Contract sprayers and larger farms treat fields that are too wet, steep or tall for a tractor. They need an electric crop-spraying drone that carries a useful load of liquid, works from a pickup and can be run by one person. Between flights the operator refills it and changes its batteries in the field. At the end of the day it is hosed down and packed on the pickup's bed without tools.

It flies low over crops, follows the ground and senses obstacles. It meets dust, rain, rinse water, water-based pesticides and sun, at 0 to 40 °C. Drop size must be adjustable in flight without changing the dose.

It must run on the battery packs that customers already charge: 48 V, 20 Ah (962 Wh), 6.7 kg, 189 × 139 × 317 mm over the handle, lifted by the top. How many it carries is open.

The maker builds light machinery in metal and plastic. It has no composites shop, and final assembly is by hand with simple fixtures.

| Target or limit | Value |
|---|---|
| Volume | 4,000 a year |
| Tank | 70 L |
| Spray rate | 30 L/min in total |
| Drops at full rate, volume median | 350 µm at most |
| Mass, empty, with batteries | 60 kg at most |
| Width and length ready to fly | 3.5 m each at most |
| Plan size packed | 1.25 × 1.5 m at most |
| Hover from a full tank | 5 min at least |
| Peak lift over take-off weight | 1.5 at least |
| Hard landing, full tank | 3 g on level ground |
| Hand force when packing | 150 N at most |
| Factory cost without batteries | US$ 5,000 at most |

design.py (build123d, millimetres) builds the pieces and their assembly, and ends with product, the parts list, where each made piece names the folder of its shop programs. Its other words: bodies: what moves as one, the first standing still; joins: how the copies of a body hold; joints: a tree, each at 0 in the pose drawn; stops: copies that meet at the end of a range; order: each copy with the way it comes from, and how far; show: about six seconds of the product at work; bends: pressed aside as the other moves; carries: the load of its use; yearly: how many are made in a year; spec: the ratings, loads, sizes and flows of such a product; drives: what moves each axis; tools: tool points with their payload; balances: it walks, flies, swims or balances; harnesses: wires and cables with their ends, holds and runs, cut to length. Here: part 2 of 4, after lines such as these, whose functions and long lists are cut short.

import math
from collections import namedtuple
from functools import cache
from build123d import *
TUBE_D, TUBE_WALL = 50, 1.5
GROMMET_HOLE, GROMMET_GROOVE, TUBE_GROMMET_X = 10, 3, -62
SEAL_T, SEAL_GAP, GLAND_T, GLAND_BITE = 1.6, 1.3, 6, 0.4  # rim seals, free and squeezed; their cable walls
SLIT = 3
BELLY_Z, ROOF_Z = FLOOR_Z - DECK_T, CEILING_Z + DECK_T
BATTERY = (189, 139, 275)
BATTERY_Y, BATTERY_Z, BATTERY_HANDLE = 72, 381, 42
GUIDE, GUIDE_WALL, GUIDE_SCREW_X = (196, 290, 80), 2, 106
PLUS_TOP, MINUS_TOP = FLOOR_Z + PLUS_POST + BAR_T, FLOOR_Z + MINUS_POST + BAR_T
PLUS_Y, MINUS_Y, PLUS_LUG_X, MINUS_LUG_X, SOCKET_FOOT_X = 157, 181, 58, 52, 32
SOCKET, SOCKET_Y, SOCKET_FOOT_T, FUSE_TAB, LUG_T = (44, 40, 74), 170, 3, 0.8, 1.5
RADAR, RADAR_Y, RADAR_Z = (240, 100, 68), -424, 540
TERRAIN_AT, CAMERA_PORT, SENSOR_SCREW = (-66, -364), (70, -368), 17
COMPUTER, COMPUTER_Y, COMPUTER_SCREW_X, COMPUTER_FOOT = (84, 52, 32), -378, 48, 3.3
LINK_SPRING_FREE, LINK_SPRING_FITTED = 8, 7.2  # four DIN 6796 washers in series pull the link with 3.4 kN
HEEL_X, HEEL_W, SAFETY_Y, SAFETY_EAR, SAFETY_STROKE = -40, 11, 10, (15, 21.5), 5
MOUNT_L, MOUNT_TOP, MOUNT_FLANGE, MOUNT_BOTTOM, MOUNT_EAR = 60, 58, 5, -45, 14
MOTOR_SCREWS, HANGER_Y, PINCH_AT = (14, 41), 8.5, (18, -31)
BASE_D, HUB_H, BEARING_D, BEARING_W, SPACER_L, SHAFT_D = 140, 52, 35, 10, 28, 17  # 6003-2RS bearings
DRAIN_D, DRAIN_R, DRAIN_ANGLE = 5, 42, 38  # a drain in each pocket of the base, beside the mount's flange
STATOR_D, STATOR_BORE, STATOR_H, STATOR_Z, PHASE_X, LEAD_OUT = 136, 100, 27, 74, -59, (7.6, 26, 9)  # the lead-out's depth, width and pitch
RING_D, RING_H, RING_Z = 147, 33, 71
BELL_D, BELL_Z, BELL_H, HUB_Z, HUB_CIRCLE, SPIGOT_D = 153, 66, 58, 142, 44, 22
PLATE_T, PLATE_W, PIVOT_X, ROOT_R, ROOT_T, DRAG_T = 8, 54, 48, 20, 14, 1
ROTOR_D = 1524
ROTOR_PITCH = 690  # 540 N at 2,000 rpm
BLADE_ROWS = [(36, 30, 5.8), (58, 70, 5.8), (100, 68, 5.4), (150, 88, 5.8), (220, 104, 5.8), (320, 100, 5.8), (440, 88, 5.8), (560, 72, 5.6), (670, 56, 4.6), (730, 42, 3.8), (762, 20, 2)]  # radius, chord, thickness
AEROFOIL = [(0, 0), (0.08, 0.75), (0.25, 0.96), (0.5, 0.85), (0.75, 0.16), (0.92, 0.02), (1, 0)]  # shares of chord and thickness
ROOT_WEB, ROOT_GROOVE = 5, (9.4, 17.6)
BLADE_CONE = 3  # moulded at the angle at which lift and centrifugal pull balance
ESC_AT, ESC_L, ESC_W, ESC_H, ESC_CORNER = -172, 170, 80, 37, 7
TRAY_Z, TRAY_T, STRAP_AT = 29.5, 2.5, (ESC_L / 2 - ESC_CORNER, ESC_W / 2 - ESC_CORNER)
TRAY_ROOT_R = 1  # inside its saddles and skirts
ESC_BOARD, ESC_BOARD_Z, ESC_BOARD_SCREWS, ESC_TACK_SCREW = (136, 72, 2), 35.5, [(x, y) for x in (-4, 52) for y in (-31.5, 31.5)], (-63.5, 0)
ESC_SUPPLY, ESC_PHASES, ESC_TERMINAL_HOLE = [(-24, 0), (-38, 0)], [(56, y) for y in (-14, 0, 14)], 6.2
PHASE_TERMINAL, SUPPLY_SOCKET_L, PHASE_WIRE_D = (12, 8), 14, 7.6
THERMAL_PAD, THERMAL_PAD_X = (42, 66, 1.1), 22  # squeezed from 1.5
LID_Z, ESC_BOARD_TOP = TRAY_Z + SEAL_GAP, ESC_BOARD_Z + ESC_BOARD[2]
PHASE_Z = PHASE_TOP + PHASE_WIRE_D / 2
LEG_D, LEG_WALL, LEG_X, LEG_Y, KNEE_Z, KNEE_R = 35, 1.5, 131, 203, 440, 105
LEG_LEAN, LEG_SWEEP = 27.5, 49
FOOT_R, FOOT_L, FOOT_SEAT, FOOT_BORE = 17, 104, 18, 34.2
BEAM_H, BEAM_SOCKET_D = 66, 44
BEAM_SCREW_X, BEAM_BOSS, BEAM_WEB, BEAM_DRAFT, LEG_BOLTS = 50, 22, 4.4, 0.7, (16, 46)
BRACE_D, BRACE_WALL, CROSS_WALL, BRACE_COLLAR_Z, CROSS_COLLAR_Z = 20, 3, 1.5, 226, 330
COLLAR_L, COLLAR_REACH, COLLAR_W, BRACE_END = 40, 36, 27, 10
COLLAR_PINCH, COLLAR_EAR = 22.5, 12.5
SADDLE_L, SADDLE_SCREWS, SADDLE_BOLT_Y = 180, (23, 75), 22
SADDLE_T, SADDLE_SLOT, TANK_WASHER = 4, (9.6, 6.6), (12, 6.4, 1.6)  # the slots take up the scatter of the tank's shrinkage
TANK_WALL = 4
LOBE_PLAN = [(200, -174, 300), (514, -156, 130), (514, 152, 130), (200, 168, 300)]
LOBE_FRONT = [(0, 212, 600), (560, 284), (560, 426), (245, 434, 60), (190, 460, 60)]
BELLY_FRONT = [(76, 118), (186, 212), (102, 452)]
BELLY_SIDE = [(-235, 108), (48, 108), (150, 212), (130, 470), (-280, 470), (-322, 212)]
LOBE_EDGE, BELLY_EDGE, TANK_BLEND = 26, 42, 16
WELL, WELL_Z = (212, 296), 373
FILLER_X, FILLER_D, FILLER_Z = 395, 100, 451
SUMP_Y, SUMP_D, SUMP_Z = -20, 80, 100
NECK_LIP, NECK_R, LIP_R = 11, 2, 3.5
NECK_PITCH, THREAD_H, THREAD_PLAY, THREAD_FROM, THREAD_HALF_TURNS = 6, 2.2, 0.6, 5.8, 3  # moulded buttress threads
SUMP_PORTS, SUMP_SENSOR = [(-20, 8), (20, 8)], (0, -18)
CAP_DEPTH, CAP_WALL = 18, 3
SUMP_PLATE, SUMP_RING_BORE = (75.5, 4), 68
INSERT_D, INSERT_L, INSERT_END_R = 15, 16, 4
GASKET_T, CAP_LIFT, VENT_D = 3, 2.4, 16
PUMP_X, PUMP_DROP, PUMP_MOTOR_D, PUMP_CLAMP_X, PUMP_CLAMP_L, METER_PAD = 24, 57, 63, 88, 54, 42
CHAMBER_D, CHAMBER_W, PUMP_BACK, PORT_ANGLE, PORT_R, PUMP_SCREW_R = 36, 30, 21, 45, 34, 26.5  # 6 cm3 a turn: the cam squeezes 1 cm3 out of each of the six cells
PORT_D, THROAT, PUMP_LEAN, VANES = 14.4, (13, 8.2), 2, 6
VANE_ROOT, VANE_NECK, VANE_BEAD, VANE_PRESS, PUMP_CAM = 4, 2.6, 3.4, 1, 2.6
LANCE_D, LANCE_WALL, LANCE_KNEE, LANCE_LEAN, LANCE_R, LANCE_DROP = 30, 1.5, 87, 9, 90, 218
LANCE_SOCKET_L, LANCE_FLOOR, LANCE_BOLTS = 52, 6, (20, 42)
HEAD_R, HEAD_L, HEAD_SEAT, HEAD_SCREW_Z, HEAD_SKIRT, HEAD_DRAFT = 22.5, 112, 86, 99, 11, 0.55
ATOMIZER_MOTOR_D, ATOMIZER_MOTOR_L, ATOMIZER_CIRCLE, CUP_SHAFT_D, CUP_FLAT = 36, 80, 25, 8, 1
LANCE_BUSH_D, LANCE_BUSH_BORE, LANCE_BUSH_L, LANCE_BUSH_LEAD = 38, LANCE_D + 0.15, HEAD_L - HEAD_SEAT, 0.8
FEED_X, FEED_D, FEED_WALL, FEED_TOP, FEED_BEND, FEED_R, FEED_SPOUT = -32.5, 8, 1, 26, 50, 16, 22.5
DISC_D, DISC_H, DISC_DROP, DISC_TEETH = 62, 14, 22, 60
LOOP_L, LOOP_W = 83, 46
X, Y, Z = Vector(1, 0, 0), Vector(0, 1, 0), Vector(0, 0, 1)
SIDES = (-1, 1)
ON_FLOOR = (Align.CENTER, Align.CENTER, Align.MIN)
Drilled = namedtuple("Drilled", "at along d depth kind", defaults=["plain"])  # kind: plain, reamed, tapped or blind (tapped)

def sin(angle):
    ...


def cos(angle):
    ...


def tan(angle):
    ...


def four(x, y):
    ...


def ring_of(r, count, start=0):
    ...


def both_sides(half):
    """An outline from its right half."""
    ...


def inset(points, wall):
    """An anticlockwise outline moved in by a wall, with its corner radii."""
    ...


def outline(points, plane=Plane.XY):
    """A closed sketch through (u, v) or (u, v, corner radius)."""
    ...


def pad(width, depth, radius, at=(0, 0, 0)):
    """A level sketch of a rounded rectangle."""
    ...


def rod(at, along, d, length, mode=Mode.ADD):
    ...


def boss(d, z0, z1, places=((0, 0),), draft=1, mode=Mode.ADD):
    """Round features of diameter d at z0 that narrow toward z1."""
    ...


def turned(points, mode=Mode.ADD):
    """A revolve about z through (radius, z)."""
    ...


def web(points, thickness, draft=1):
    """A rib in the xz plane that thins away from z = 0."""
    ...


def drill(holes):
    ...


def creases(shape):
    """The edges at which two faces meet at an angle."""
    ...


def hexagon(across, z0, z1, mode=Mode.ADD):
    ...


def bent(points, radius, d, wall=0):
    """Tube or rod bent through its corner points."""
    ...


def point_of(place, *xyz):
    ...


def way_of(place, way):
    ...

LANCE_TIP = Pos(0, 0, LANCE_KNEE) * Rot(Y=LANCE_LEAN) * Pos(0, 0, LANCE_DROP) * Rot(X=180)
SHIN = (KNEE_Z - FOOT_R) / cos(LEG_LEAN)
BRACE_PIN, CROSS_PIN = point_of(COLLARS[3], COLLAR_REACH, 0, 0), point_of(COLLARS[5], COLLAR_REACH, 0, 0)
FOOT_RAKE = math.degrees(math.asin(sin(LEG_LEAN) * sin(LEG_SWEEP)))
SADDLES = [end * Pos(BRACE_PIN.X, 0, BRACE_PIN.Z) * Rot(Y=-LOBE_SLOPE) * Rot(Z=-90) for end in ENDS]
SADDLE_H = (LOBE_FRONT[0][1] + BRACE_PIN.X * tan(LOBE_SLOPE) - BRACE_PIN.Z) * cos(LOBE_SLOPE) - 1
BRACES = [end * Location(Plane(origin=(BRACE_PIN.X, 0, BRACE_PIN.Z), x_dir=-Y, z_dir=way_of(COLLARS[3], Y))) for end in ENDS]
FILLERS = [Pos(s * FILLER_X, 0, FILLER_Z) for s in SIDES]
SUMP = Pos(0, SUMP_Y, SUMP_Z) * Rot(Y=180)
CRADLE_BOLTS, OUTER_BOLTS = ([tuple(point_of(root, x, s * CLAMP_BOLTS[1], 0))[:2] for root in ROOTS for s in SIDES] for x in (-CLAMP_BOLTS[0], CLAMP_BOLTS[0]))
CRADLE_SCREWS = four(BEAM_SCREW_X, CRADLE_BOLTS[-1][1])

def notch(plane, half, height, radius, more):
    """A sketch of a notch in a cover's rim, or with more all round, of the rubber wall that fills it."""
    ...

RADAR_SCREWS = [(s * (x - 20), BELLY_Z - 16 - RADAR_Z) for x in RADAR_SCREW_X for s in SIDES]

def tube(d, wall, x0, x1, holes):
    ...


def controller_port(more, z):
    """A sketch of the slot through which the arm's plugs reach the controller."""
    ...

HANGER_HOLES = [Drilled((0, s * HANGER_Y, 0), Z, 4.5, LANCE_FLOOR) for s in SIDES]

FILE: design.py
def loop_moulding():
    edge = both_sides([(LOOP_W / 2, 0.5), (LOOP_W / 2, LOOP_L, LOOP_W / 2 - 1)])
    with BuildPart() as part:
        extrude(outline(edge, Plane.XZ), 9, both=True, taper=1)
        extrude(outline(both_sides([(8.5, 0), (4.6, LOOP_L + 1)]), Plane.YZ), LOOP_W, both=True, mode=Mode.INTERSECT)
        for s in SIDES:
            extrude(outline(inset(edge, 3.4), Plane(origin=Y * s * 1.75, x_dir=X * -s, z_dir=Y * s)), 8, taper=-1, mode=Mode.SUBTRACT)
        extrude(outline(both_sides([(10, 18, 9), (10, 52, 9)]), Plane.XZ), 6, both=True, mode=Mode.SUBTRACT)
        extrude(outline(both_sides([(26, 0), (26, 4.1)]), Plane.XZ), MOUNT_EAR, both=True, taper=0.5)
    return part.part


def make_tie_down_loop():
    with BuildPart() as part:
        add(loop_moulding())
        drill(HANGER_HOLES)
    return part.part


# Motor controller

LID_WALL, LID_HUMP, LID_COLLAR = 2.2, 31, 7.6
LID_SEAT = ESC_BOARD_TOP - LID_Z
LID_LOW = LID_SEAT + THERMAL_PAD[2] + LID_WALL


def make_controller_tray():
    """z = 0 is the face under the lid's seal, whose squeeze four collars set; the saddles hang down onto the tube."""
    drop, board = TRAY_Z - 1, ESC_BOARD_Z - TRAY_Z
    with BuildPart() as part:
        extrude(pad(ESC_L, ESC_W, ESC_CORNER), -TRAY_T)
        boss(11, -TRAY_T, -drop, four(*STRAP_AT))
        boss(LID_COLLAR, 0, SEAL_GAP, four(*STRAP_AT))
        saddle = Rot(Z=90) * web(both_sides([(STRAP_AT[1], -drop), (STRAP_AT[1], -1)]), 3.6, 0.75)
        skirt = web(both_sides([(STRAP_AT[0], -16), (STRAP_AT[0], -1)]), 2.2)
        add([place for s in SIDES for place in (Pos(s * STRAP_AT[0], 0, 0) * saddle, Pos(0, s * (STRAP_AT[1] + 3.5), 0) * skirt)])
        underside = part.faces().sort_by_distance((0, 0, -TRAY_T))[0]
        fillet(underside.edges(), TRAY_ROOT_R)
        rod((-ESC_L / 2, 0, -TRAY_Z), X, TUBE_D, ESC_L, Mode.SUBTRACT)
        boss(7, 0, board, ESC_BOARD_SCREWS + [ESC_TACK_SCREW])
        boss(2.5, board, -1, [ESC_TACK_SCREW], 0.5, Mode.SUBTRACT)
        drill([Drilled((*p, board), -Z, 3.4, board + TRAY_T) for p in ESC_BOARD_SCREWS])
        boss(5, -drop, 0, four(*STRAP_AT), 0.5, Mode.SUBTRACT)
        drill([Drilled((*p, 0), Z, 4.5, SEAL_GAP) for p in four(*STRAP_AT)])
        extrude(controller_port(0, 0), -TRAY_T, mode=Mode.SUBTRACT)
    return part.part


PORT_SEAL_L, PORT_SEAL_FLANGE = 9.5, 1.2


def make_port_seal():
    """Lines the slots of tray and tube, and presses 0.3 into both."""
    with BuildPart() as part:
        extrude(controller_port(2.5, 0), PORT_SEAL_FLANGE)
        extrude(controller_port(0.3, 0), -PORT_SEAL_L)
        chamfer(part.edges().group_by(Axis.Z)[0], 0.6)
        extrude(controller_port(-1.5, PORT_SEAL_FLANGE), -PORT_SEAL_L - PORT_SEAL_FLANGE, mode=Mode.SUBTRACT)
    return part.part


def make_controller_strap():
    """z = 0 lies 1 off the tube's axis, so that the screws draw it tight."""
    r = TUBE_D / 2
    with BuildPart() as part:
        rod((0, -7, -1), Y, TUBE_D + 6, 14)
        extrude(pad(2 * STRAP_AT[1] + 14, 14, 1), 4)
        extrude(pad(2 * STRAP_AT[1] + 13, 13, 6), 40, taper=1, mode=Mode.INTERSECT)
        boss(10, 4, 16, [(s * STRAP_AT[1], 0) for s in SIDES])
        add(web(both_sides([(r, 10), (8, r + 9, 8)]), 3.4))
        rod((0, -7, -1), Y, TUBE_D, 14, Mode.SUBTRACT)
        boss(4.8, 0, 16, [(s * STRAP_AT[1], 0) for s in SIDES], 0.5, Mode.SUBTRACT)
    return part.part


LID_HOLES = [Drilled((*p, 0), Z, 4, 9, "blind") for p in four(*STRAP_AT)] + [Drilled((*p, LID_SEAT), Z, 3, 7, "blind") for p in ESC_BOARD_SCREWS]


def controller_lid_body(wall):
    """Low over the bridge, high over the capacitors and the motor's terminals."""
    with BuildPart() as part:
        for x0, x1, width, height in ((-ESC_L / 2, ESC_L / 2, ESC_W, LID_LOW), (-71, -6, ESC_W, LID_HUMP), (46, ESC_L / 2, 60, LID_HUMP)):
            with BuildPart() as hump:
                extrude(pad(x1 - x0 - 2 * wall, width - 2 * wall, ESC_CORNER - wall, ((x0 + x1) / 2, 0, 0)), height - wall, taper=2)
                fillet(hump.edges().group_by(Axis.Z)[-1], 3.2 - wall)
    return part.part


def phase_notch(more=0):
    return notch(Plane.YZ.offset(ESC_L / 2), 20.5, PHASE_Z - LID_Z + 6.5, 4, more)


LID_SEAL_HOLES = [Drilled((ESC_L / 2 - GLAND_T, y, PHASE_Z - LID_Z), X, PHASE_WIRE_D, GLAND_T) for _, y in ESC_PHASES]


def make_lid_seal():
    """A gasket under the lid's rim, in one with the wall that grips the motor's leads. z = 0 is the rim."""
    with BuildPart() as part:
        with BuildSketch(Plane.XY.offset(-SEAL_GAP)):
            RectangleRounded(ESC_L, ESC_W, ESC_CORNER)
            Rectangle(ESC_L - 2 * ESC_CORNER, ESC_W - 8, mode=Mode.SUBTRACT)
            with Locations(four(*STRAP_AT)):
                Circle(ESC_CORNER - 0.5)
                Circle(LID_COLLAR / 2, mode=Mode.SUBTRACT)
        extrude(amount=SEAL_T)
        extrude(phase_notch(GLAND_BITE), GLAND_T, -X)
        drill(LID_SEAL_HOLES)
    return part.part


def controller_lid_casting():
    with BuildPart() as part:
        add(controller_lid_body(0))
        fin = Rot(Z=90) * web(both_sides([(ESC_W / 2 - 4, 0), (ESC_W / 2 - 6, ESC_H - LID_LOW + 0.5, 4)]), 2.8, 1.5)
        add([Pos(THERMAL_PAD_X + 7 * (k - 2.5), 0, LID_LOW - 0.5) * fin for k in range(6)])
        add(controller_lid_body(LID_WALL), mode=Mode.SUBTRACT)
        with BuildSketch(Plane.XY.offset(LID_LOW - 1.5)):
            with Locations(four(ESC_L / 2, ESC_W / 2)):
                RectangleRounded(2 * ESC_CORNER + 11, 2 * ESC_CORNER + 11, 5.5)
            RectangleRounded(ESC_L - 3, ESC_W - 3, ESC_CORNER - 1.5, mode=Mode.INTERSECT)
        extrude(amount=1.5 - LID_LOW, taper=2)
        boss(9, LID_LOW - 1.5, 14.5, four(*STRAP_AT), 2)
        boss(3.2, 0, 10, four(*STRAP_AT), 1.5, Mode.SUBTRACT)
        for z in (LID_SEAT, 18):
            boss(7.6, LID_LOW - 1.5, z, ESC_BOARD_SCREWS, 2)
        extrude(phase_notch(), 5, both=True, mode=Mode.SUBTRACT)
    return part.part


def make_controller_lid():
    with BuildPart() as part:
        add(controller_lid_casting())
        drill(LID_HOLES)
    return part.part


# Motor and rotor

STATOR_SEAT_D, RING_SEAT_D, SHAFT_PRESS_D = STATOR_BORE - 0.06, RING_D + 0.06, SHAFT_D + 0.04
BEARING_SEAT_D, JOURNAL_D = BEARING_D - 0.02, SHAFT_D + 0.01  # N7 and m5
SEAT_Z, BORE_L = STATOR_Z - MOUNT_TOP, 2 * BEARING_W + SPACER_L
MOTOR_BASE_HOLES = [Drilled((x, y, 0), Z, 6, 14, "tapped") for x, y in four(*MOTOR_SCREWS)]
DRAINS = ring_of(DRAIN_R, 2) + four(DRAIN_R * cos(DRAIN_ANGLE), DRAIN_R * sin(DRAIN_ANGLE))


def window(r0, r1, angle, z):
    """A sketch of a ring sector about -x."""
    with BuildSketch(Plane.XY.offset(z)) as sketch:
        Circle(r1)
        Circle(r0, mode=Mode.SUBTRACT)
        Polygon((0, 0), (-2 * r1, 2 * r1 * tan(angle / 2)), (-2 * r1, -2 * r1 * tan(angle / 2)), align=None, mode=Mode.INTERSECT)
        fillet(sketch.vertices(), 3)
    return sketch.sketch


def motor_base_casting():
    r, top = STATOR_BORE / 2, SEAT_Z + STATOR_H
    with BuildPart() as part:
        turned([(17.2, 0), (BASE_D / 2, 0), (BASE_D / 2 - 0.2, 3), (r + 3, 3, 1), (r + 2.6, SEAT_Z + 0.4), (r + 0.9, SEAT_Z + 0.4), (r + 0.4, top), (r - 2.4, top), (r - 3.3, 3, 1),
                (22.6, 3, 1), (21.4, HUB_H), (15.2, HUB_H), (15.5, BORE_L - 0.4), (16.2, BORE_L - 0.4)])
        rib = web([(20, 1), (r - 1, 1), (r - 1, 22), (20, 40)], 3.6)
        add([Rot(Z=30 + 60 * k) * rib for k in range(6)])
        boss(12, 3, 14, four(*MOTOR_SCREWS), 2)
        boss(4.6, 14, 0, four(*MOTOR_SCREWS), 2, Mode.SUBTRACT)
        boss(DRAIN_D, 3, 0, DRAINS, 6, Mode.SUBTRACT)
        for k in range(8):
            extrude(Rot(Z=45 * k) * window(r + 4.2, r + 15, 33, 3), -3, taper=3, mode=Mode.SUBTRACT)
    return part.part


def make_motor_base():
    r, top = STATOR_SEAT_D / 2, SEAT_Z + STATOR_H
    with BuildPart() as part:
        add(motor_base_casting())
        turned([(0, 0), (BEARING_SEAT_D / 2 + 0.5, 0), (BEARING_SEAT_D / 2, 0.5), (BEARING_SEAT_D / 2, BORE_L), (0, BORE_L)], Mode.SUBTRACT)
        turned([(r, SEAT_Z), (r + 4, SEAT_Z), (r + 4, top), (r - 0.6, top), (r, top - 0.6)], Mode.SUBTRACT)
        drill(MOTOR_BASE_HOLES)
    return part.part


BELL_TOP, BELL_NOSE, RING_SEAT_L = HUB_Z - BELL_Z, MOUNT_TOP + BORE_L - BELL_Z, RING_Z + RING_H - BELL_Z
HUB_SCREWS = ring_of(HUB_CIRCLE / 2, 4, 45)
BELL_HOLES = [Drilled((x, y, BELL_TOP), -Z, 6, 15, "tapped") for x, y in HUB_SCREWS]


def bell_casting():
    r, seat = BELL_D / 2, RING_D / 2
    with BuildPart() as part:
        turned([(seat - 0.3, 0), (r, 0), (r - 0.9, BELL_H - 5, 7), (33, BELL_H, 3), (31, BELL_TOP, 2), (7.6, BELL_TOP), (8.2, BELL_NOSE - 0.4), (11, BELL_NOSE - 0.4), (13.5, BELL_TOP - 4, 1.5),
                (28, BELL_TOP - 4, 1.5), (30, BELL_H - 3.5, 4), (seat - 2, BELL_H - 8.5, 3), (seat - 1.7, RING_SEAT_L - 0.4), (seat - 1, RING_SEAT_L - 0.4)])
        for k in range(4):
            extrude(Rot(Z=45 + 90 * k) * pad(13, 11, 3, (HUB_CIRCLE / 2 + 1, 0, BELL_TOP - 3)), -12, taper=2)
        rib = Pos(0, 0, BELL_TOP) * web([(10, -2), (29, -2), (32, -20), (70, -25), (70, -28), (10, -26)], 4)
        add([Rot(Z=45 * k) * rib for k in range(8)])
        for k in range(8):
            extrude(Rot(Z=22.5 + 45 * k) * window(40, 65, 28, BELL_H - 10), 12, taper=3, mode=Mode.SUBTRACT)
        boss(4.8, BELL_TOP, BELL_TOP - 14, HUB_SCREWS, 2, Mode.SUBTRACT)
    return part.part


def make_bell():
    r, bore = RING_SEAT_D / 2, SHAFT_D / 2
    with BuildPart() as part:
        add(bell_casting())
        turned([(0, 0), (r + 0.6, 0), (r, 0.6), (r, RING_SEAT_L), (14, RING_SEAT_L), (14, BELL_NOSE), (bore, BELL_NOSE), (bore, BELL_TOP), (0, BELL_TOP)], Mode.SUBTRACT)
        drill(BELL_HOLES)
    return part.part


SHAFT_L, SPIGOT_H = HUB_Z - MOUNT_TOP - 0.2, 4.5
SHAFT_HOLES = [Drilled((0, 0, -SHAFT_L), Z, 10, 17, "blind")]
SHAFT_PROFILE = [(SHAFT_D / 2 - 0.6, -SHAFT_L), (JOURNAL_D / 2, 1 - SHAFT_L), (JOURNAL_D / 2, BELL_NOSE - BELL_TOP + 1), (SHAFT_PRESS_D / 2, BELL_NOSE - BELL_TOP + 2), (SHAFT_PRESS_D / 2, 0), (SPIGOT_D / 2 - 0.05, 0)]


def make_motor_shaft():
    """z = 0 is the head's shoulder, which carries the lift."""
    r = SHAFT_PROFILE[-1][0]
    with BuildPart() as part:
        turned([(0, -SHAFT_L), *SHAFT_PROFILE, (r, SPIGOT_H - 0.6), (r - 0.6, SPIGOT_H), (0, SPIGOT_H)])
        drill(SHAFT_HOLES)
    return part.part


BEARING_SPACER, SHAFT_SPACER = (34.8, 31), (22, 17.1)


def spacer(d, bore):
    with BuildPart() as part:
        turned([(bore / 2, 0), (d / 2, 0), (d / 2, SPACER_L - 0.4), (d / 2 - 0.4, SPACER_L), (bore / 2, SPACER_L)])
    return part.part


def make_bearing_spacer():
    return spacer(*BEARING_SPACER)


def make_shaft_spacer():
    """Between the inner rings, so that the end screw's pull doesn't pass through the balls."""
    return spacer(*SHAFT_SPACER)


PLATE_EDGE = both_sides([(22, -PLATE_W / 2, 20), (PIVOT_X + 17, -15, 14), (PIVOT_X + 17, 15, 14), (22, PLATE_W / 2, 20)])
PLATE_HOLES = [Drilled((x, 0, PLATE_T), -Z, d, PLATE_T, "reamed") for x, d in ((0, SPIGOT_D), (-PIVOT_X, 10), (PIVOT_X, 10))] + [Drilled((*p, PLATE_T), -Z, 6.6, PLATE_T) for p in HUB_SCREWS]


def make_blade_plate():
    with BuildPart() as part:
        extrude(outline(PLATE_EDGE), PLATE_T)
        drill(PLATE_HOLES)
    return part.part


def blade_row(radius):
    """Chord and thickness at a radius, faired through the rows."""
    k = max(i for i, row in enumerate(BLADE_ROWS[:-1]) if row[0] <= radius)
    before, a, b, after = (BLADE_ROWS[min(max(i, 0), len(BLADE_ROWS) - 1)] for i in range(k - 1, k + 3))
    h, t = b[0] - a[0], (radius - a[0]) / (b[0] - a[0])
    return [(1 + 2 * t) * (1 - t) ** 2 * a[i] + t * t * (3 - 2 * t) * b[i] + h * t * (1 - t) * ((1 - t) * (b[i] - before[i]) / (b[0] - before[0]) - t * (after[i] - a[i]) / (after[0] - a[0])) for i in (1, 2)]


def aerofoil(radius, hand):
    """(y, camber height, half thickness) from the leading to the trailing edge, both of which keep a land. Its mass lies well forward, against flutter."""
    chord, thickness = blade_row(radius)
    t = min(max((radius - 75) / 110, 0), 1)
    blend = t * t * (3 - 2 * t)
    slope = blend * ROTOR_PITCH / (2 * math.pi * max(radius, 190))
    width = chord / math.hypot(1, slope)
    rise = max(radius - BLADE_ROWS[1][0], 0) * tan(BLADE_CONE)
    points = []
    for u, share in AEROFOIL:
        form = share * blend + (4 * u * (1 - u)) ** 0.25 * (1 - blend)
        y = (0.5 - 0.15 * blend - u) * width
        points.append((hand * y, rise + y * slope + blend * 0.16 * chord * (u * (1 - u) - 0.2), 0.5 + (thickness / 2 - 0.5) * form))
    return points


BLADE_STATIONS = range(BLADE_ROWS[0][0], ROTOR_D // 2 + 1, 22)


def blade_eye():
    with BuildPart() as part:
        turned([(0, -ROOT_T / 2), (ROOT_R - 0.15, -ROOT_T / 2), (ROOT_R, 0), (ROOT_R - 0.15, ROOT_T / 2), (0, ROOT_T / 2)])
    return part.part


def blade_core(side):
    """Half the bush's bore, and the groove in one face of the eye; the web between the grooves lies in line with the solid shank."""
    (hub, rim), bore, floor, top = ROOT_GROOVE, 5.96, ROOT_WEB / 2, ROOT_T / 2 + 1
    half = [(0, 0), (bore, 0), (bore, top), (hub - 0.1, top), (hub, floor + 0.6), (hub + 0.8, floor), (rim - 0.8, floor), (rim, floor + 0.6), (rim + 0.1, top + 1), (0, top + 1)]
    with BuildPart() as part:
        turned([(r, side * z) for r, z in half])
    return part.part


def blade(hand):
    """The origin is the middle of the root eye; hand 1 turns anticlockwise from above."""
    with BuildPart() as part:
        for radius in BLADE_STATIONS:
            with BuildSketch(Plane.YZ.offset(radius - PIVOT_X)):
                with BuildLine():
                    back, face = (Spline([(y, z + s * t) for y, z, t in aerofoil(radius, hand)]) for s in (1, -1))
                    Line(back @ 0, face @ 0)
                    Line(back @ 1, face @ 1)
                make_face()
        loft()
        add(blade_eye())
        add([blade_core(side) for side in SIDES], mode=Mode.SUBTRACT)
    return part.part


def make_ccw_blade():
    return blade(1)


def make_cw_blade():
    return blade(-1)


# Undercarriage

BEAM_SOCKETS = [(s * LEG_X, 0) for s in SIDES]
BEAM_BOSSES = [(x, y - LEG_Y) for x, y in CRADLE_SCREWS[2:] + CRADLE_BOLTS[4:]]


def cradle_beam_casting():
    """z = 0 is the face against the deck. Two deep webs lead each leg's moment to two bolts of the arm's root, one ahead of it and one behind."""
    spur, knee = BEAM_BOSSES[-2:]
    with BuildPart() as part:
        add(Pos(0, knee[1], 0) * web(both_sides([(knee[0], -BEAM_H), (knee[0], 0)]), BEAM_WEB, BEAM_DRAFT))
        for s in SIDES:
            for (x, y), depth in ((spur, BEAM_BOSS), (knee, BEAM_H)):
                way = Vector(s * (x - LEG_X), y)
                rib = web([(0, 0), (0, -BEAM_H), (LEG_D / 2, -BEAM_H), (way.length, -depth), (way.length, 0)], BEAM_WEB, BEAM_DRAFT)
                add(Plane(origin=(s * LEG_X, 0, 0), x_dir=way) * rib)
            boss(6, -BEAM_BOSS, -BEAM_H, [(s * knee[0], knee[1])], BEAM_DRAFT)
        boss(BEAM_SOCKET_D, 0, -BEAM_H, BEAM_SOCKETS, BEAM_DRAFT)
        boss(12.5, 0, -BEAM_BOSS, BEAM_BOSSES, 2)
        boss(LEG_D - 0.3, -BEAM_H, 0, BEAM_SOCKETS, BEAM_DRAFT, Mode.SUBTRACT)
        boss(4.8, 0, 3 - BEAM_BOSS, BEAM_BOSSES, 1.5, Mode.SUBTRACT)
    return part.part


CRADLE_BEAM_HOLES = [Drilled((*p, 0), -Z, LEG_D + 0.2, BEAM_H) for p in BEAM_SOCKETS] + [Drilled((*p, 0), -Z, 6, 16, "blind") for p in BEAM_BOSSES]
LEG_BOLT_HOLES = [Drilled(Vector(s * LEG_X, 0, -z) + way * r, -way, 6.4, 2 * r) for s in SIDES for way in [Vector(s * sin(LEG_SWEEP), -cos(LEG_SWEEP), 0)]
                  for z in LEG_BOLTS for r in [BEAM_SOCKET_D / 2 - (z - 4) * tan(BEAM_DRAFT)]]


def make_cradle_beam():
    with BuildPart() as part:
        add(cradle_beam_casting())
        drill(CRADLE_BEAM_HOLES[:2])
        drill(CRADLE_BEAM_HOLES[2:] + LEG_BOLT_HOLES)
    return part.part


LEG_PATH = [(0, 0, BELLY_Z - KNEE_Z), (0, 0, 0), ((SHIN - FOOT_SEAT) * sin(LEG_LEAN), 0, -(SHIN - FOOT_SEAT) * cos(LEG_LEAN))]
LEG_HOLES = [Drilled((0, LEG_D / 2, BELLY_Z - KNEE_Z - z), -Y, 6.4, LEG_D) for z in LEG_BOLTS]


def make_leg():
    with BuildPart() as part:
        add(bent(LEG_PATH, KNEE_R, LEG_D, LEG_WALL))
        drill(LEG_HOLES)
    return part.part


def make_foot():
    """The socket points up z; the sole lies fore and aft."""
    r = LEG_D / 2
    with BuildPart() as part:
        with Locations(Rot(Y=90 - FOOT_RAKE)):
            Cylinder(FOOT_R, FOOT_L)
        fillet(part.edges().filter_by(GeomType.CIRCLE), 13)
        turned([(0, 0), (13, 0), (r + 4, FOOT_SEAT, 6), (r + 3, 52, 1), (0, 52)])
        rod((0, 0, FOOT_SEAT), Z, FOOT_BORE, 40, Mode.SUBTRACT)
    return part.part


def brace_collar_section():
    with BuildSketch() as section:
        RectangleRounded(COLLAR_REACH + 10, COLLAR_W, 1.5, align=(Align.MIN, Align.CENTER))
        Rectangle(2 * COLLAR_REACH, BRACE_D + 0.4, align=(Align.MIN, Align.CENTER), mode=Mode.SUBTRACT)
        Circle(LEG_D / 2 + 3)
        RectangleRounded(COLLAR_PINCH + 5, 2 * COLLAR_EAR, 1.5, align=(Align.MAX, Align.CENTER))
        Circle(LEG_D / 2, mode=Mode.SUBTRACT)
    return section.sketch


COLLAR_HOLES = [Drilled((COLLAR_REACH, COLLAR_W / 2, 0), -Y, 6.4, COLLAR_W)]
COLLAR_PINCH_HOLES = [Drilled((-COLLAR_PINCH, COLLAR_EAR, 0), -Y, 5.5, COLLAR_EAR - 1), Drilled((-COLLAR_PINCH, -COLLAR_EAR, 0), Y, 5, COLLAR_EAR - 1, "tapped")]


def make_brace_collar():
    with BuildPart() as part:
        extrude(brace_collar_section(), COLLAR_L / 2, both=True)
        Box(COLLAR_REACH, SLIT, COLLAR_L, align=(Align.MAX, Align.CENTER, Align.CENTER), mode=Mode.SUBTRACT)
        drill(COLLAR_HOLES + COLLAR_PINCH_HOLES)
    return part.part


BRACE_HALF, CROSS_HALF = round(BRACE_PIN.Y) + BRACE_END, round(CROSS_PIN.X) + BRACE_END
SADDLE_WAY = way_of(BRACES[1].inverse() * SADDLES[1], Y)
BRACE_HOLES = [h for s in SIDES for h in (Drilled((s * BRACE_PIN.Y, 0, BRACE_D / 2), -Z, 6.4, BRACE_D), Drilled(X * s * SADDLE_BOLT_Y + SADDLE_WAY * BRACE_D / 2, -SADDLE_WAY, 5.3, BRACE_D))]
CROSS_TUBE_HOLES = [Drilled((s * CROSS_PIN.X, 0, BRACE_D / 2), -Z, 6.4, BRACE_D) for s in SIDES]


def make_brace():
    return tube(BRACE_D, BRACE_WALL, -BRACE_HALF, BRACE_HALF, BRACE_HOLES)


def make_cross_tube():
    return tube(BRACE_D, CROSS_WALL, -CROSS_HALF, CROSS_HALF, CROSS_TUBE_HOLES)

def tank_saddle_section():
    h = SADDLE_H
    with BuildSketch() as section:
        Circle(BRACE_D / 2 + 3)
        add(outline([(-2, 0), (2, 0), (2, h - SADDLE_T, 2), (33, h - SADDLE_T, 1), (33, h, 1), (13, h), (12, h + 1), (-12, h + 1, 1.5), (-12, h - 3, 1), (-2, h - 3, 2)]))
        Circle(BRACE_D / 2 + 0.1, mode=Mode.SUBTRACT)
    return section.sketch


SADDLE_HOLES = [Drilled((s * SADDLE_BOLT_Y, BRACE_D / 2 + 3, 0), -Y, 5.3, BRACE_D + 6) for s in SIDES]
SADDLE_SLOTS = [(s * SADDLE_SCREWS[1], SADDLE_SCREWS[0]) for s in SIDES]


def make_tank_saddle():
    with BuildPart() as part:
        extrude(Plane.YZ * tank_saddle_section(), SADDLE_L / 2, both=True)
        with BuildSketch(Plane.XY.offset(SADDLE_H)):
            with Locations(SADDLE_SLOTS):
                SlotOverall(*SADDLE_SLOT)
        extrude(amount=-SADDLE_T, mode=Mode.SUBTRACT)
        drill(SADDLE_HOLES)
    return part.part


# Tank

def buttress(r, way):
    """A thread that stands out from radius r, or with way = -1 in from it. z = 0 is the neck's mouth; the loaded flank is square to the axis."""
    section = [(r + way * u, way * v) for u, v in ((-0.5, 0.05), (THREAD_H, 0.05), (THREAD_H, 1.4), (-0.5, 3.6))]
    path = Edge.make_helix(NECK_PITCH, NECK_PITCH / 2, r)
    half_turn = Solid.sweep(outline(section, Plane.XZ).face(), path, is_frenet=True)
    first = max(way, 0)
    return [Pos(0, 0, -THREAD_FROM - k * NECK_PITCH / 2) * Rot(Z=180 * k) * half_turn for k in range(first, first + THREAD_HALF_TURNS)]


NECKS = list(zip(FILLERS + [SUMP], (FILLER_D, FILLER_D, SUMP_D)))


def neck_threads():
    return [neck * turn for neck, d in NECKS for turn in buttress(d / 2, 1)]


@cache
def tank_body(wall):
    """Two lobes, a belly that falls to the sump, a well for the batteries and three necks, all less a wall."""
    with BuildPart() as lobes:
        extrude(outline(inset(both_sides(LOBE_PLAN), wall), Plane.XY.offset(200)), 270, taper=1.5)
        extrude(outline(inset(both_sides(LOBE_FRONT), wall), Plane.XZ), 300, both=True, mode=Mode.INTERSECT)
        fillet(creases(lobes.part), LOBE_EDGE - wall)
    with BuildPart() as belly:
        extrude(outline(inset(both_sides(BELLY_FRONT), BELLY_EDGE), Plane.XZ), 400, both=True)
        extrude(outline(inset(BELLY_SIDE, BELLY_EDGE), Plane.YZ), 400, both=True, mode=Mode.INTERSECT)
        offset(amount=BELLY_EDGE - wall)
    with BuildPart() as well:
        extrude(pad(WELL[0] + 2 * wall, 2 * WELL[1] + 2 * wall, 16 + wall, (0, WELL[1] / 2, WELL_Z - wall)), 120, taper=-2)
        fillet(well.edges().group_by(Axis.Z)[0], 8 + wall)
    with BuildPart() as part:
        add(lobes.part)
        add(belly.part)
        fillet(creases(part.part), TANK_BLEND + wall)
        add(well.part, mode=Mode.SUBTRACT)
        fillet(creases(part.part), 8 - wall)
        for s in SIDES:
            rod((s * FILLER_X, 0, FILLER_Z - wall), -Z, FILLER_D - 2 * wall, 40)
        rod((0, SUMP_Y, SUMP_Z + wall), Z, SUMP_D - 2 * wall, 40)
        fillet([e for e in creases(part.part) if SUMP_Z + 10 < e.center().Z < FILLER_Z - 10], NECK_R + wall)
        fillet(creases(part.part), LIP_R if wall else NECK_R)
    return part.part


TANK_INSERTS = [saddle * Pos(*p, SADDLE_H) for saddle in SADDLES for p in SADDLE_SLOTS]
TANK_MOUTHS = [Drilled(neck.position, way_of(neck, -Z), d - 2 * NECK_LIP, 5) for neck, d in NECKS]


@cache
def insert_body():
    """Blind and knurled, it stands 1 proud of the tank's skin; the plastic keys into its groove."""
    r = INSERT_D / 2
    with BuildPart() as part:
        turned([(0, 0), (r, 0), (r, 6), (r - 0.8, 6.8), (r - 0.8, 8.2), (r, 9), (r, INSERT_L, INSERT_END_R), (0, INSERT_L)])
    return part.part


def make_tank():
    """The wall runs unbroken round four inserts that are moulded in."""
    with BuildPart() as part:
        add(tank_body(0))
        add(tank_body(TANK_WALL), mode=Mode.SUBTRACT)
        add(neck_threads())
        with BuildPart(mode=Mode.PRIVATE) as dome:
            r, top, foot = INSERT_D / 2 + TANK_WALL, INSERT_L + TANK_WALL, 1 + TANK_WALL
            turned([(0, 2), (r + 5, 2), (r + 5, foot - 0.2), (r + 0.7, foot + 0.7), (r + 0.1, foot + 4), (r, top, INSERT_END_R + TANK_WALL), (0, top)])
        add([insert * dome.part for insert in TANK_INSERTS])
        add([insert * insert_body() for insert in TANK_INSERTS], mode=Mode.SUBTRACT)
        drill(TANK_MOUTHS)
    return part.part


FILLER_CAP_R, SUMP_RING_R = (d / 2 + THREAD_H + THREAD_PLAY for d in (FILLER_D, SUMP_D))


def cap_thread(r, depth):
    return [Pos(0, 0, CAP_DEPTH - CAP_LIFT - depth) * turn for turn in buttress(r, -1)]


def screw_cap(r, depth, ribs, opening):
    """z = 0 is the face that presses."""
    with BuildPart() as part:
        turned([(opening / 2, 0), (r, 0), (r, -depth), (r + CAP_WALL + 0.4, -depth), (r + CAP_WALL, CAP_WALL, 2.5), (opening / 2, CAP_WALL)])
        rib = Pos(0, 0, -depth) * web([(r + 2, 0), (r + 7, 0), (r + 6, depth, 2), (r + 2, depth)], 3)
        add([Rot(Z=360 * k / ribs) * rib for k in range(ribs)])
        add(cap_thread(r, depth))
    return part.part


def make_filler_cap():
    return screw_cap(FILLER_CAP_R, CAP_DEPTH, 12, VENT_D)


SUMP_RING_DEPTH, SUMP_BOSS = CAP_DEPTH + SUMP_PLATE[1], 11
SUMP_PLATE_HOLES = [Drilled((*p, SUMP_BOSS), -Z, d, SUMP_BOSS, "tapped") for p, d in zip(SUMP_PORTS + [SUMP_SENSOR], (16, 16, 10))]  # M16 x 1.5 ports


def make_sump_ring():
    """A union nut: it turns alone, so that plate and strainer come off with the hoses and the lead on."""
    return screw_cap(SUMP_RING_R, SUMP_RING_DEPTH, 8, SUMP_RING_BORE)


def sump_plate_moulding():
    with BuildPart() as part:
        boss(SUMP_PLATE[0], 0, SUMP_PLATE[1], draft=0.6)
        pilot, top = SUMP_RING_BORE / 2 - 0.3, SUMP_PLATE[1] + CAP_WALL
        turned([(pilot - 2.2, SUMP_PLATE[1]), (pilot, SUMP_PLATE[1]), (pilot - 0.05, top), (pilot - 2.1, top)])
        for hole in SUMP_PLATE_HOLES:
            boss(hole.d + 6, SUMP_PLATE[1], SUMP_BOSS, [hole.at[:2]])
            boss(hole.d - 1.8, 0, SUMP_BOSS, [hole.at[:2]], mode=Mode.SUBTRACT)
    return part.part


def make_sump_plate():
    with BuildPart() as part:
        add(sump_plate_moulding())
        drill(SUMP_PLATE_HOLES)
    return part.part


# Pumps

def pump_clamp_section():
    r = PUMP_MOTOR_D / 2
    with BuildSketch() as section:
        Circle(r + 2.5)
        with Locations((0, PUMP_DROP)):
            Circle(BRACE_D / 2 + 3)
        Rectangle(16, PUMP_DROP, align=(Align.CENTER, Align.MIN))
        RectangleRounded(METER_PAD, 12, 1, align=(Align.MAX, Align.CENTER))
        Circle(r, mode=Mode.SUBTRACT)
        with Locations((0, PUMP_DROP)):
            Circle(BRACE_D / 2, mode=Mode.SUBTRACT)
        Rectangle(SLIT, PUMP_DROP, align=(Align.CENTER, Align.MIN), mode=Mode.SUBTRACT)
    return section.sketch


PUMP_PINCH, METER_SCREW_X = (15, 39.5), 20
PUMP_CLAMP_HOLES = [h for s in SIDES for h in (
    Drilled((s * PUMP_PINCH[0], 8, PUMP_PINCH[1]), -Y, 5.5, 7),
    Drilled((s * PUMP_PINCH[0], -8, PUMP_PINCH[1]), Y, 5, 7, "tapped"),
    Drilled((s * METER_SCREW_X, -METER_PAD, 0), Y, 4, 11, "tapped"))]


def make_pump_clamp():
    with BuildPart() as part:
        extrude(Plane.YZ * pump_clamp_section(), PUMP_CLAMP_L / 2, both=True)
        drill(PUMP_CLAMP_HOLES)
    return part.part


PUMP_SCREWS = [(PUMP_SCREW_R * cos(a), PUMP_SCREW_R * sin(a)) for a in (0, 90, 180, 270)]
PORT_WAYS = [Vector(cos(PORT_ANGLE), s * sin(PORT_ANGLE), 0) for s in SIDES]
PORTS = [Location(Plane(origin=way * PORT_R, x_dir=Z, z_dir=way)) for way in PORT_WAYS]
PUMP_BODY_HOLES = [Drilled(way * PORT_R, -way, 16, 9.5, "tapped") for way in PORT_WAYS]  # M16 x 1.5 ports


def port_core():
    """A port from its mouth at z = 0 down into the chamber. Its throat is so narrow that a vane always stands between the two ports."""
    with BuildPart() as part:
        turned([(0, 0), (PORT_D / 2, 0), (7, -13), (0, -13)])
        extrude(pad(*THROAT, 3.9, (0, 0, -13)), -6.5, taper=1)
    return part.part


def pump_chamber():
    """Round, with a flat cam between the ports that folds the vanes."""
    with BuildPart() as part:
        with BuildSketch(Plane.XY.offset(CHAMBER_W / 2)) as sketch:
            Circle(CHAMBER_D / 2)
            with Locations((CHAMBER_D / 2 - PUMP_CAM, 0)):
                Rectangle(10, CHAMBER_D, align=(Align.MIN, Align.CENTER), mode=Mode.SUBTRACT)
        extrude(amount=-CHAMBER_W, taper=0.5)
    return part.part


def cam_pocket(more):
    return extrude(pad(3.2 + more, 9 + more, 1.4, (CHAMBER_D / 2 + 0.8, 0, -PUMP_BACK)), PUMP_BACK + CHAMBER_W / 2 - 5 + more, taper=0.6, mode=Mode.PRIVATE)


def pump_body_moulding():
    top = CHAMBER_W / 2
    with BuildPart() as part:
        for z in (top, -top - 3):
            boss(CHAMBER_D + 9, 0, z)
        for z in (top, -PUMP_BACK):
            boss(10.5, 0, z, PUMP_SCREWS)
        boss(22, -top - 3, 0.5 - PUMP_BACK)
        for way in PORT_WAYS:
            rod(way * 10, way, 21, PORT_R - 10)
        add(pump_chamber(), mode=Mode.SUBTRACT)
        add(cam_pocket(0), mode=Mode.SUBTRACT)
        add([port * port_core() for port in PORTS], mode=Mode.SUBTRACT)
        turned([(18.9, top), (19, top - 1.15), (20.9, top - 1.15), (21, top)], Mode.SUBTRACT)  # O-ring 38 x 1.5
        turned([(0, -top), (4.5, -top), (4.5, -top - 1.5), (8, -top - 1.5), (8, -PUMP_BACK), (0, -PUMP_BACK)], Mode.SUBTRACT)  # shaft seal 8 x 16 x 4
        boss(4.9, top, -PUMP_BACK, PUMP_SCREWS, 0.5, Mode.SUBTRACT)
    return part.part


def make_pump_body():
    with BuildPart() as part:
        add(pump_body_moulding())
        drill(PUMP_BODY_HOLES)
    return part.part


PUMP_COVER_EDGE, PUMP_COVER_T = [(x, y, 8) for x, y in ring_of(PUMP_SCREW_R + 10, 4)], 2


def make_pump_cover():
    with BuildPart() as part:
        extrude(outline(PUMP_COVER_EDGE), PUMP_COVER_T)
        drill([Drilled((*p, 0), Z, 4.5, PUMP_COVER_T) for p in PUMP_SCREWS])
    return part.part


def flatted(d, flat, z, count=1):
    """A sketch of a shaft with one flat, or with two opposite ones."""
    with BuildSketch(Plane.XY.offset(z)) as sketch:
        Circle(d / 2)
        with PolarLocations(d / 2 - flat, count):
            Rectangle(d, d, align=(Align.MIN, Align.CENTER), mode=Mode.SUBTRACT)
    return sketch.sketch


HUB_W, IMPELLER_W = CHAMBER_W - 0.2, CHAMBER_W + 0.2


def hub_body():
    with BuildPart() as part:
        with BuildSketch():
            RegularPolygon(7.2, VANES, rotation=30)
        extrude(amount=HUB_W, taper=0.55)
    return part.part


def make_impeller_hub():
    """Takes the torque from the shaft's flat; the rubber is moulded over it."""
    with BuildPart() as part:
        add(hub_body())
        extrude(flatted(8.05, 1, HUB_W), -HUB_W, taper=-0.55, mode=Mode.SUBTRACT)
    return part.part


def make_impeller():
    """Tapered vanes, whose beads press into the chamber's wall and whose edges into its ends."""
    tip = CHAMBER_D / 2 + VANE_PRESS - VANE_BEAD / 2
    with BuildPart() as part:
        with BuildSketch(Plane.XY.offset(HUB_W / 2)):
            Circle(8.5)
            with PolarLocations(0, VANES, 30):
                Polygon((8, -VANE_ROOT / 2), (tip, -VANE_NECK / 2), (tip, VANE_NECK / 2), (8, VANE_ROOT / 2), align=None)
            with PolarLocations(tip, VANES, 30):
                Circle(VANE_BEAD / 2)
        extrude(amount=IMPELLER_W / 2, both=True)
        for z, way in ((0, -Z), (HUB_W, Z)):
            rod((0, 0, z), way, 15, 1, Mode.SUBTRACT)
        add(hub_body(), mode=Mode.SUBTRACT)
    return part.part


# Lances

LANCE_SOCKET_HOLES = [Drilled((0, 19, z), -Y, 4.3, 38) for z in LANCE_BOLTS] + HANGER_HOLES


def lance_socket_casting():
    with BuildPart() as part:
        boss(54, 0, 4)
        boss(38, 4, LANCE_SOCKET_L, draft=0.6)
        add(web(both_sides([(26.5, 1), (26, 12), (17, LANCE_SOCKET_L - 2)]), 3.6, 0.6))
        boss(LANCE_D + 0.3, LANCE_FLOOR, LANCE_SOCKET_L, draft=-0.55, mode=Mode.SUBTRACT)
    return part.part


def make_lance_socket():
    with BuildPart() as part:
        add(lance_socket_casting())
        drill(LANCE_SOCKET_HOLES)
    return part.part


LANCE_PATH = [(0, 0, LANCE_FLOOR), (0, 0, LANCE_KNEE), tuple(point_of(LANCE_TIP, 0, 0, HEAD_SEAT))]
LANCE_PORT_Z = 64
LANCE_HOLES = [Drilled((0, LANCE_D / 2, z), -Y, 4.3, LANCE_D) for z in LANCE_BOLTS] + [Drilled((-LANCE_D / 2, 0, LANCE_PORT_Z), X, GROMMET_HOLE, 9)]
LANCE_HOLES += [Drilled(point_of(LANCE_TIP, 0, s * LANCE_D / 2, HEAD_SCREW_Z), Y * s, 4.3, 3) for s in SIDES]


def make_lance():
    with BuildPart() as part:
        add(bent(LANCE_PATH, LANCE_R, LANCE_D, LANCE_WALL))
        drill(LANCE_HOLES)
    return part.part


LANCE_BUSH_HOLES = [Drilled((0, s * LANCE_BUSH_D / 2, HEAD_SCREW_Z - HEAD_SEAT), Y * -s, 4, 4.5, "tapped") for s in SIDES]


def make_lance_bush():
    """Bonded on the lance's end with retaining compound; the head's screws run through it and pin the tube's wall."""
    r, bore, top, lead = LANCE_BUSH_D / 2, LANCE_BUSH_BORE / 2, LANCE_BUSH_L, LANCE_BUSH_LEAD
    with BuildPart() as part:
        turned([(bore, 0), (r - lead, 0), (r, lead), (r, top), (bore + lead, top), (bore, top - lead)])
        drill(LANCE_BUSH_HOLES)
    return part.part


HEAD_HOLES = [Drilled((0, s * HEAD_R, HEAD_SCREW_Z), Y * -s, 4.5, 5) for s in SIDES] + [Drilled((FEED_X, 0, 0), Z, FEED_D + 0.1, 14)]
ATOMIZER_SCREWS = [(0, s * ATOMIZER_CIRCLE / 2) for s in SIDES]


def atomizer_head_casting():
    """The motor drops in from above onto the floor; the skirt keeps spray from its shaft."""
    eye, floor = CUP_SHAFT_D / 2 + 1, ATOMIZER_MOTOR_D / 2 + 0.25
    with BuildPart() as part:
        turned([(eye, 0), (HEAD_R - 2.85, 0), (HEAD_R - 2.55, -HEAD_SKIRT), (HEAD_R - 0.25, -HEAD_SKIRT), (HEAD_R, 0),
                (HEAD_R - HEAD_L * tan(HEAD_DRAFT), HEAD_L), (floor + (HEAD_L - 3) * tan(HEAD_DRAFT), HEAD_L), (floor, 3), (eye, 3)])
        extrude(pad(22, 12, 2, (FEED_X + 2, 0, 0)), 3)
        boss(16, 0, 14, [(FEED_X, 0)])
        boss(FEED_D - 0.6, 14, 0, [(FEED_X, 0)], mode=Mode.SUBTRACT)
        drill([Drilled((*p, 0), Z, 3.4, 3) for p in ATOMIZER_SCREWS])
    return part.part


def make_atomizer_head():
    with BuildPart() as part:
        add(atomizer_head_casting())
        drill(HEAD_HOLES)
    return part.part


FEED_PATH = [(0, 0, FEED_TOP), (0, 0, -9), (FEED_SPOUT * sin(FEED_BEND), 0, -9 - FEED_SPOUT * cos(FEED_BEND))]


def make_feed_pipe():
    return bent(FEED_PATH, FEED_R, FEED_D, FEED_WALL)


def make_atomizer_cup():
    """z = 0 is the rim. Ribs carry the liquid round, and it leaves from the teeth."""
    r = DISC_D / 2
    with BuildPart() as part:
        with BuildSketch():
            Polygon(*[p for pair in zip(ring_of(r, DISC_TEETH, -0.4), ring_of(r, DISC_TEETH, 0.4), ring_of(r - 2, DISC_TEETH, 180 / DISC_TEETH)) for p in pair], align=None)
        extrude(amount=-1.2)
        turned([(0, -1), (r - 3, -1), (18, -DISC_H, 2), (0, -DISC_H)])
        turned([(0, 0), (r - 4.5, 0), (17, 2 - DISC_H, 1), (0, 2 - DISC_H)], Mode.SUBTRACT)
        rib = web([(r - 4.3, -0.6), (r - 6, -0.6), (15.8, 1.5 - DISC_H), (17.6, 1.5 - DISC_H)], 0.9, -1)
        add([Rot(Z=15 * k) * rib for k in range(24)])
        boss(13, 1 - DISC_H, 9)
        extrude(flatted(CUP_SHAFT_D, CUP_FLAT, -3, 2), 12, taper=-0.55, mode=Mode.SUBTRACT)
        rod((0, 0, -6), Z, 3.4, 3, Mode.SUBTRACT)
        boss(7, -DISC_H, -6, mode=Mode.SUBTRACT)
    return part.part


# Bought parts

CAP_HEADS = {3: (5.5, 2.5), 4: (7, 3), 5: (8.5, 4), 6: (10, 5)}
BUTTON_HEADS = {3: (5.7, 2), 4: (7.6, 2.5), 5: (9.5, 3), 6: (10.5, 4), 10: (17.5, 6)}
LOCKNUTS = {4: (7, 3.2, 5), 5: (8, 4.7, 6.2), 6: (10, 5.2, 7), 8: (13, 6.8, 9.2)}


@cache
def cap_screw(d, length):
    head, key = CAP_HEADS[d]
    with BuildPart() as part:
        turned([(0, -length), (d / 2, -length), (d / 2, 0), (head / 2, 0), (head / 2, 0.9 * d), (0.45 * head, d), (0, d)])
        hexagon(key, 0.45 * d, d, Mode.SUBTRACT)
    return part.part


@cache
def button_screw(d, length):
    head, key = BUTTON_HEADS[d]
    with BuildPart() as part:
        turned([(0, -length), (d / 2, -length), (d / 2, 0), (head / 2, 0), (head / 2, 0.15 * d), (0.3 * head, 0.55 * d), (0, 0.55 * d)])
        hexagon(key, 0.2 * d, d, Mode.SUBTRACT)
    return part.part


def set_screw(d, length):
    with BuildPart() as part:
        turned([(0, -length), (d / 2 - 0.5, -length), (d / 2, 0.5 - length), (d / 2, 0), (0, 0)])
        hexagon(d / 2, -d, 0, Mode.SUBTRACT)
    return part.part


@cache
def shoulder_screw(length):
    """ISO 7379, 10 mm shoulder, M8."""
    with BuildPart() as part:
        turned([(0, -length - 13), (4, -length - 13), (4, -length), (4.98, -length), (4.98, 0), (8, 0), (8, 6.4), (7.4, 7), (0, 7)])
        hexagon(5, 3, 7, Mode.SUBTRACT)
    return part.part


@cache
def locknut(d):
    across, flats, height = LOCKNUTS[d]
    with BuildPart() as part:
        hexagon(across, 0, flats)
        boss(0.94 * across, flats, height, draft=20)
        rod((0, 0, 0), Z, d, height, Mode.SUBTRACT)
    return part.part


def make_thin_nut():
    with BuildPart() as part:
        hexagon(10, 0, 3)
        rod((0, 0, 0), Z, 6, 3, Mode.SUBTRACT)
    return part.part


@cache
def lathe_part(*points):
    with BuildPart() as part:
        turned(list(points))
    return part.part


def washer(outside, bore, height):
    return lathe_part((bore / 2, 0), (outside / 2, 0), (outside / 2, height), (bore / 2, height))


def tapping_screw(d, length):
    return lathe_part((0, -length), (0.1 * d, -length), (d / 2, 0.8 * d - length), (d / 2, 0), (0.95 * d, 0), (0.95 * d, 0.48 * d), (0.62 * d, 0.83 * d), (0, 0.83 * d))


def dowel(length):
    return lathe_part((0, 0), (2.4, 0), (3, 0.6), (3, length - 0.6), (2.4, length), (0, length))


def make_stator():
    with BuildPart() as part:
        with BuildSketch():
            Circle(STATOR_BORE / 2 + 4)
            with PolarLocations(STATOR_D / 2 - 8, 36):
                Rectangle(14, 4)
            with PolarLocations(STATOR_D / 2 - 1.15, 36):
                Rectangle(2, 9)
            Circle(STATOR_BORE / 2, mode=Mode.SUBTRACT)
        extrude(amount=STATOR_H)
        with Locations((0, 0, STATOR_H / 2)), PolarLocations(STATOR_D / 2 - 8, 36):
            Box(10.5, 8.6, STATOR_H + 10)
        extrude(pad(*LEAD_OUT[:2], 2, (PHASE_X, 0, -4)), PHASE_Z - STATOR_Z - 1)
    return part.part


def make_magnet_ring():
    with BuildPart() as part:
        with BuildSketch():
            Circle(RING_D / 2)
            Circle(RING_D / 2 - 2.4, mode=Mode.SUBTRACT)
            with PolarLocations(STATOR_D / 2 + 2.1, 42):
                Rectangle(3, 8.6)
        extrude(amount=RING_H)
    return part.part


SOCKET_TOP = MINUS_TOP + SOCKET[2]


def make_battery():
    """The nose, with the contacts, points to +y; a latch barb stands on each side."""
    w, l, h = BATTERY
    nose, catch = SOCKET_TOP - BATTERY_Z + 0.5, ROOF_Z + 3 - GUIDE[2] - BATTERY_Z - 0.1
    with BuildPart() as part:
        extrude(pad(w, l, 12), h)
        fillet(part.edges().group_by(Axis.Z)[-1], 8)
        chamfer(part.edges().group_by(Axis.Z)[0], 3)
        extrude(pad(64, 76, 8, (0, SOCKET_Y - BATTERY_Y - 14, nose)), h - nose - 2)
        for s in SIDES:
            with Locations((s * 10, SOCKET_Y - BATTERY_Y, nose)):
                Box(3, 24.4, 15, align=ON_FLOOR, mode=Mode.SUBTRACT)
            extrude(outline([(s * 90, catch), (s * 95.9, catch), (s * 94.5, catch - 8), (s * 90, catch - 8)], Plane.XZ), 15, both=True)
            with Locations([(s * w / 2, 16 * k, 75) for k in range(-3, 4)] + [(s * w / 2, 16 * k, h - 22) for k in range(-3, 4)]):
                Box(5, 7, 20, mode=Mode.SUBTRACT)
        with BuildSketch(Plane.XZ):
            add(outline(both_sides([(78, h - 1), (62, h + BATTERY_HANDLE, 18)])))
            add(outline(both_sides([(66, h - 1), (54, h + BATTERY_HANDLE - 11, 9)])), mode=Mode.SUBTRACT)
        extrude(amount=10, both=True)
    return part.part


def make_battery_socket():
    """Stepped underneath: each foot stands on its own bar."""
    step = PLUS_TOP - MINUS_TOP
    with BuildPart() as part:
        extrude(pad(*SOCKET[:2], 3), SOCKET[2])
        Box(SOCKET[0], SOCKET[1], step, align=(Align.CENTER, Align.MAX, Align.MIN), mode=Mode.SUBTRACT)
        with Locations([(s * 10, 0, SOCKET[2]) for s in SIDES]):
            Box(3, 24, 14, align=ON_FLOOR)
        for s, y, z in ((1, PLUS_Y - SOCKET_Y, step), (-1, MINUS_Y - SOCKET_Y, 0)):
            extrude(pad(22, 13, 2, (s * (SOCKET_FOOT_X - 3), y, z)), SOCKET_FOOT_T)
            rod((s * SOCKET_FOOT_X, y, z), Z, 5.5, SOCKET_FOOT_T, Mode.SUBTRACT)
    return part.part


FUSE_LEAD = (0, 36, 6)


def make_supply_fuse():
    """Its tab lies under the socket's plus screw, so that no wire is unfused."""
    with BuildPart() as part:
        extrude(pad(11, 18, 2, (0, 3.5, 0)), FUSE_TAB)
        extrude(pad(14, 26, 3, (0, FUSE_LEAD[1] - 13, 0)), 12)
        extrude(pad(12, 22, 3, (0, FUSE_LEAD[1] - 13, 12)), 8)
        rod((0, 0, 0), Z, 5.3, FUSE_TAB, Mode.SUBTRACT)
    return part.part


def make_lug_boot():
    """Pushed onto the screw's head; the wire leaves along x."""
    with BuildPart() as part:
        extrude(pad(22, 15, 4, (3.5, 0, 0)), 10.5)
        fillet(part.edges().group_by(Axis.Z)[-1], 2)
        for d, height in ((12, LUG_T), (9.3, 4.4)):
            rod((0, 0, 0), Z, d, height, Mode.SUBTRACT)
        extrude(pad(14, 12, 1, (11, 0, 0)), 9, mode=Mode.SUBTRACT)
    return part.part


def grommet(bore):
    """z = 0 is the middle of its groove; the cone below it is pushed through the hole."""
    r, h = GROMMET_HOLE / 2, GROMMET_GROOVE / 2
    return lathe_part((bore / 2, -h - 1.5), (r - 0.3, -h - 1.5), (r + 0.7, -h), (r + 0.1, -h), (r + 0.1, h), (r + 1.5, h), (r + 1.5, h + 1), (bore / 2, h + 1))


def make_safety_plunger():
    """z = 0 is the shoulder of its M8 thread."""
    with BuildPart() as part:
        rod((0, 0, 0), -Z, 8, 10)
        hexagon(10, 0, 5)
        rod((0, 0, 5), -Z, 3.05, 15, Mode.SUBTRACT)
        rod((0, 0, -10), Z, 5.05, 7 + SAFETY_STROKE, Mode.SUBTRACT)
    return part.part


def make_safety_pin():
    return lathe_part((0, -14.5), (2, -14.5), (2.5, -14), (2.5, -3), (1.5, -3), (1.5, 5), (4.5, 5), (4.5, 11), (8, 13), (8, 17, 2), (0, 17))


def make_link_spring():
    h = LINK_SPRING_FITTED / 4
    inside = [(3.2, 0), (3.2, 1.5), (6.6, h), (3.2, 2 * h - 1.5), (3.2, 2 * h + 1.5), (6.6, 3 * h), (3.2, 4 * h - 1.5), (3.2, 4 * h)]
    outside = [(7, 3 * h + 1.5), (7, 3 * h - 1.5), (3.6, 2 * h), (7, h + 1.5), (7, h - 1.5)]
    return lathe_part(*inside, (3.8, 4 * h), *outside, (3.8, 0))


def make_phase_terminal():
    with BuildPart() as part:
        extrude(pad(PHASE_TERMINAL[0], PHASE_TERMINAL[0], 1), PHASE_TERMINAL[1])
        rod((0, 0, 0), -Z, 6, 2.5)
        rod((0, 0, 0.2), Z, 5, PHASE_TERMINAL[1], Mode.SUBTRACT)
    return part.part


def make_tank_insert():
    with BuildPart() as part:
        add(insert_body())
        rod((0, 0, 0), Z, 6, INSERT_L - 2, Mode.SUBTRACT)
    return part.part


def stand_off(across, height, d, stud_l):
    with BuildPart() as part:
        hexagon(across, 0, height)
        rod((0, 0, 0), -Z, d, stud_l)
        rod((0, 0, height), -Z, d, d + 2.5, Mode.SUBTRACT)
    return part.part


def make_radar():
    """Its back is z = 0, its bowed face looks along +z."""
    w, h, deep = RADAR
    with BuildPart() as part:
        extrude(pad(w, h, 22), deep + 5, taper=3)
        extrude(outline(both_sides([(w, 0), (w, deep - 24), (0, deep + 5, 900)]), Plane.XZ), h, both=True, mode=Mode.INTERSECT)
        fillet([e for e in creases(part.part) if e.center().Z > 10], 12)
        drill([Drilled((*p, 0), Z, 4, 11) for p in RADAR_SCREWS])
    return part.part


def make_terrain_radar():
    with BuildPart() as part:
        extrude(pad(64, 56, 10), 30, taper=4)
        fillet(part.edges().group_by(Axis.Z)[-1], 5)
        drill([Drilled((0, s * SENSOR_SCREW, 0), Z, 4, 7) for s in SIDES])
    return part.part


def make_camera():
    """Its back is z = 0; the lens looks 15 degrees down."""
    with BuildPart() as part:
        extrude(pad(48, 40, 8), 44, taper=2)
        fillet(part.edges().group_by(Axis.Z)[-1], 5)
        rod((0, 2, 34), (0, -sin(15), cos(15)), 24, 22)
        drill([Drilled((s * SENSOR_SCREW, 0, 0), Z, 4, 7) for s in SIDES])
    return part.part


def make_flight_computer():
    w, l, h = COMPUTER
    with BuildPart() as part:
        extrude(pad(w, l, 3), h)
        extrude(pad(2 * COMPUTER_SCREW_X + 11, 14, 4), COMPUTER_FOOT)
        with Locations([(0, 7 * k, h) for k in range(-3, 4)]):
            Box(w - 10, 1.6, 6, align=ON_FLOOR)
        drill([Drilled((s * COMPUTER_SCREW_X, 0, 0), Z, 3.4, COMPUTER_FOOT) for s in SIDES])
    return part.part
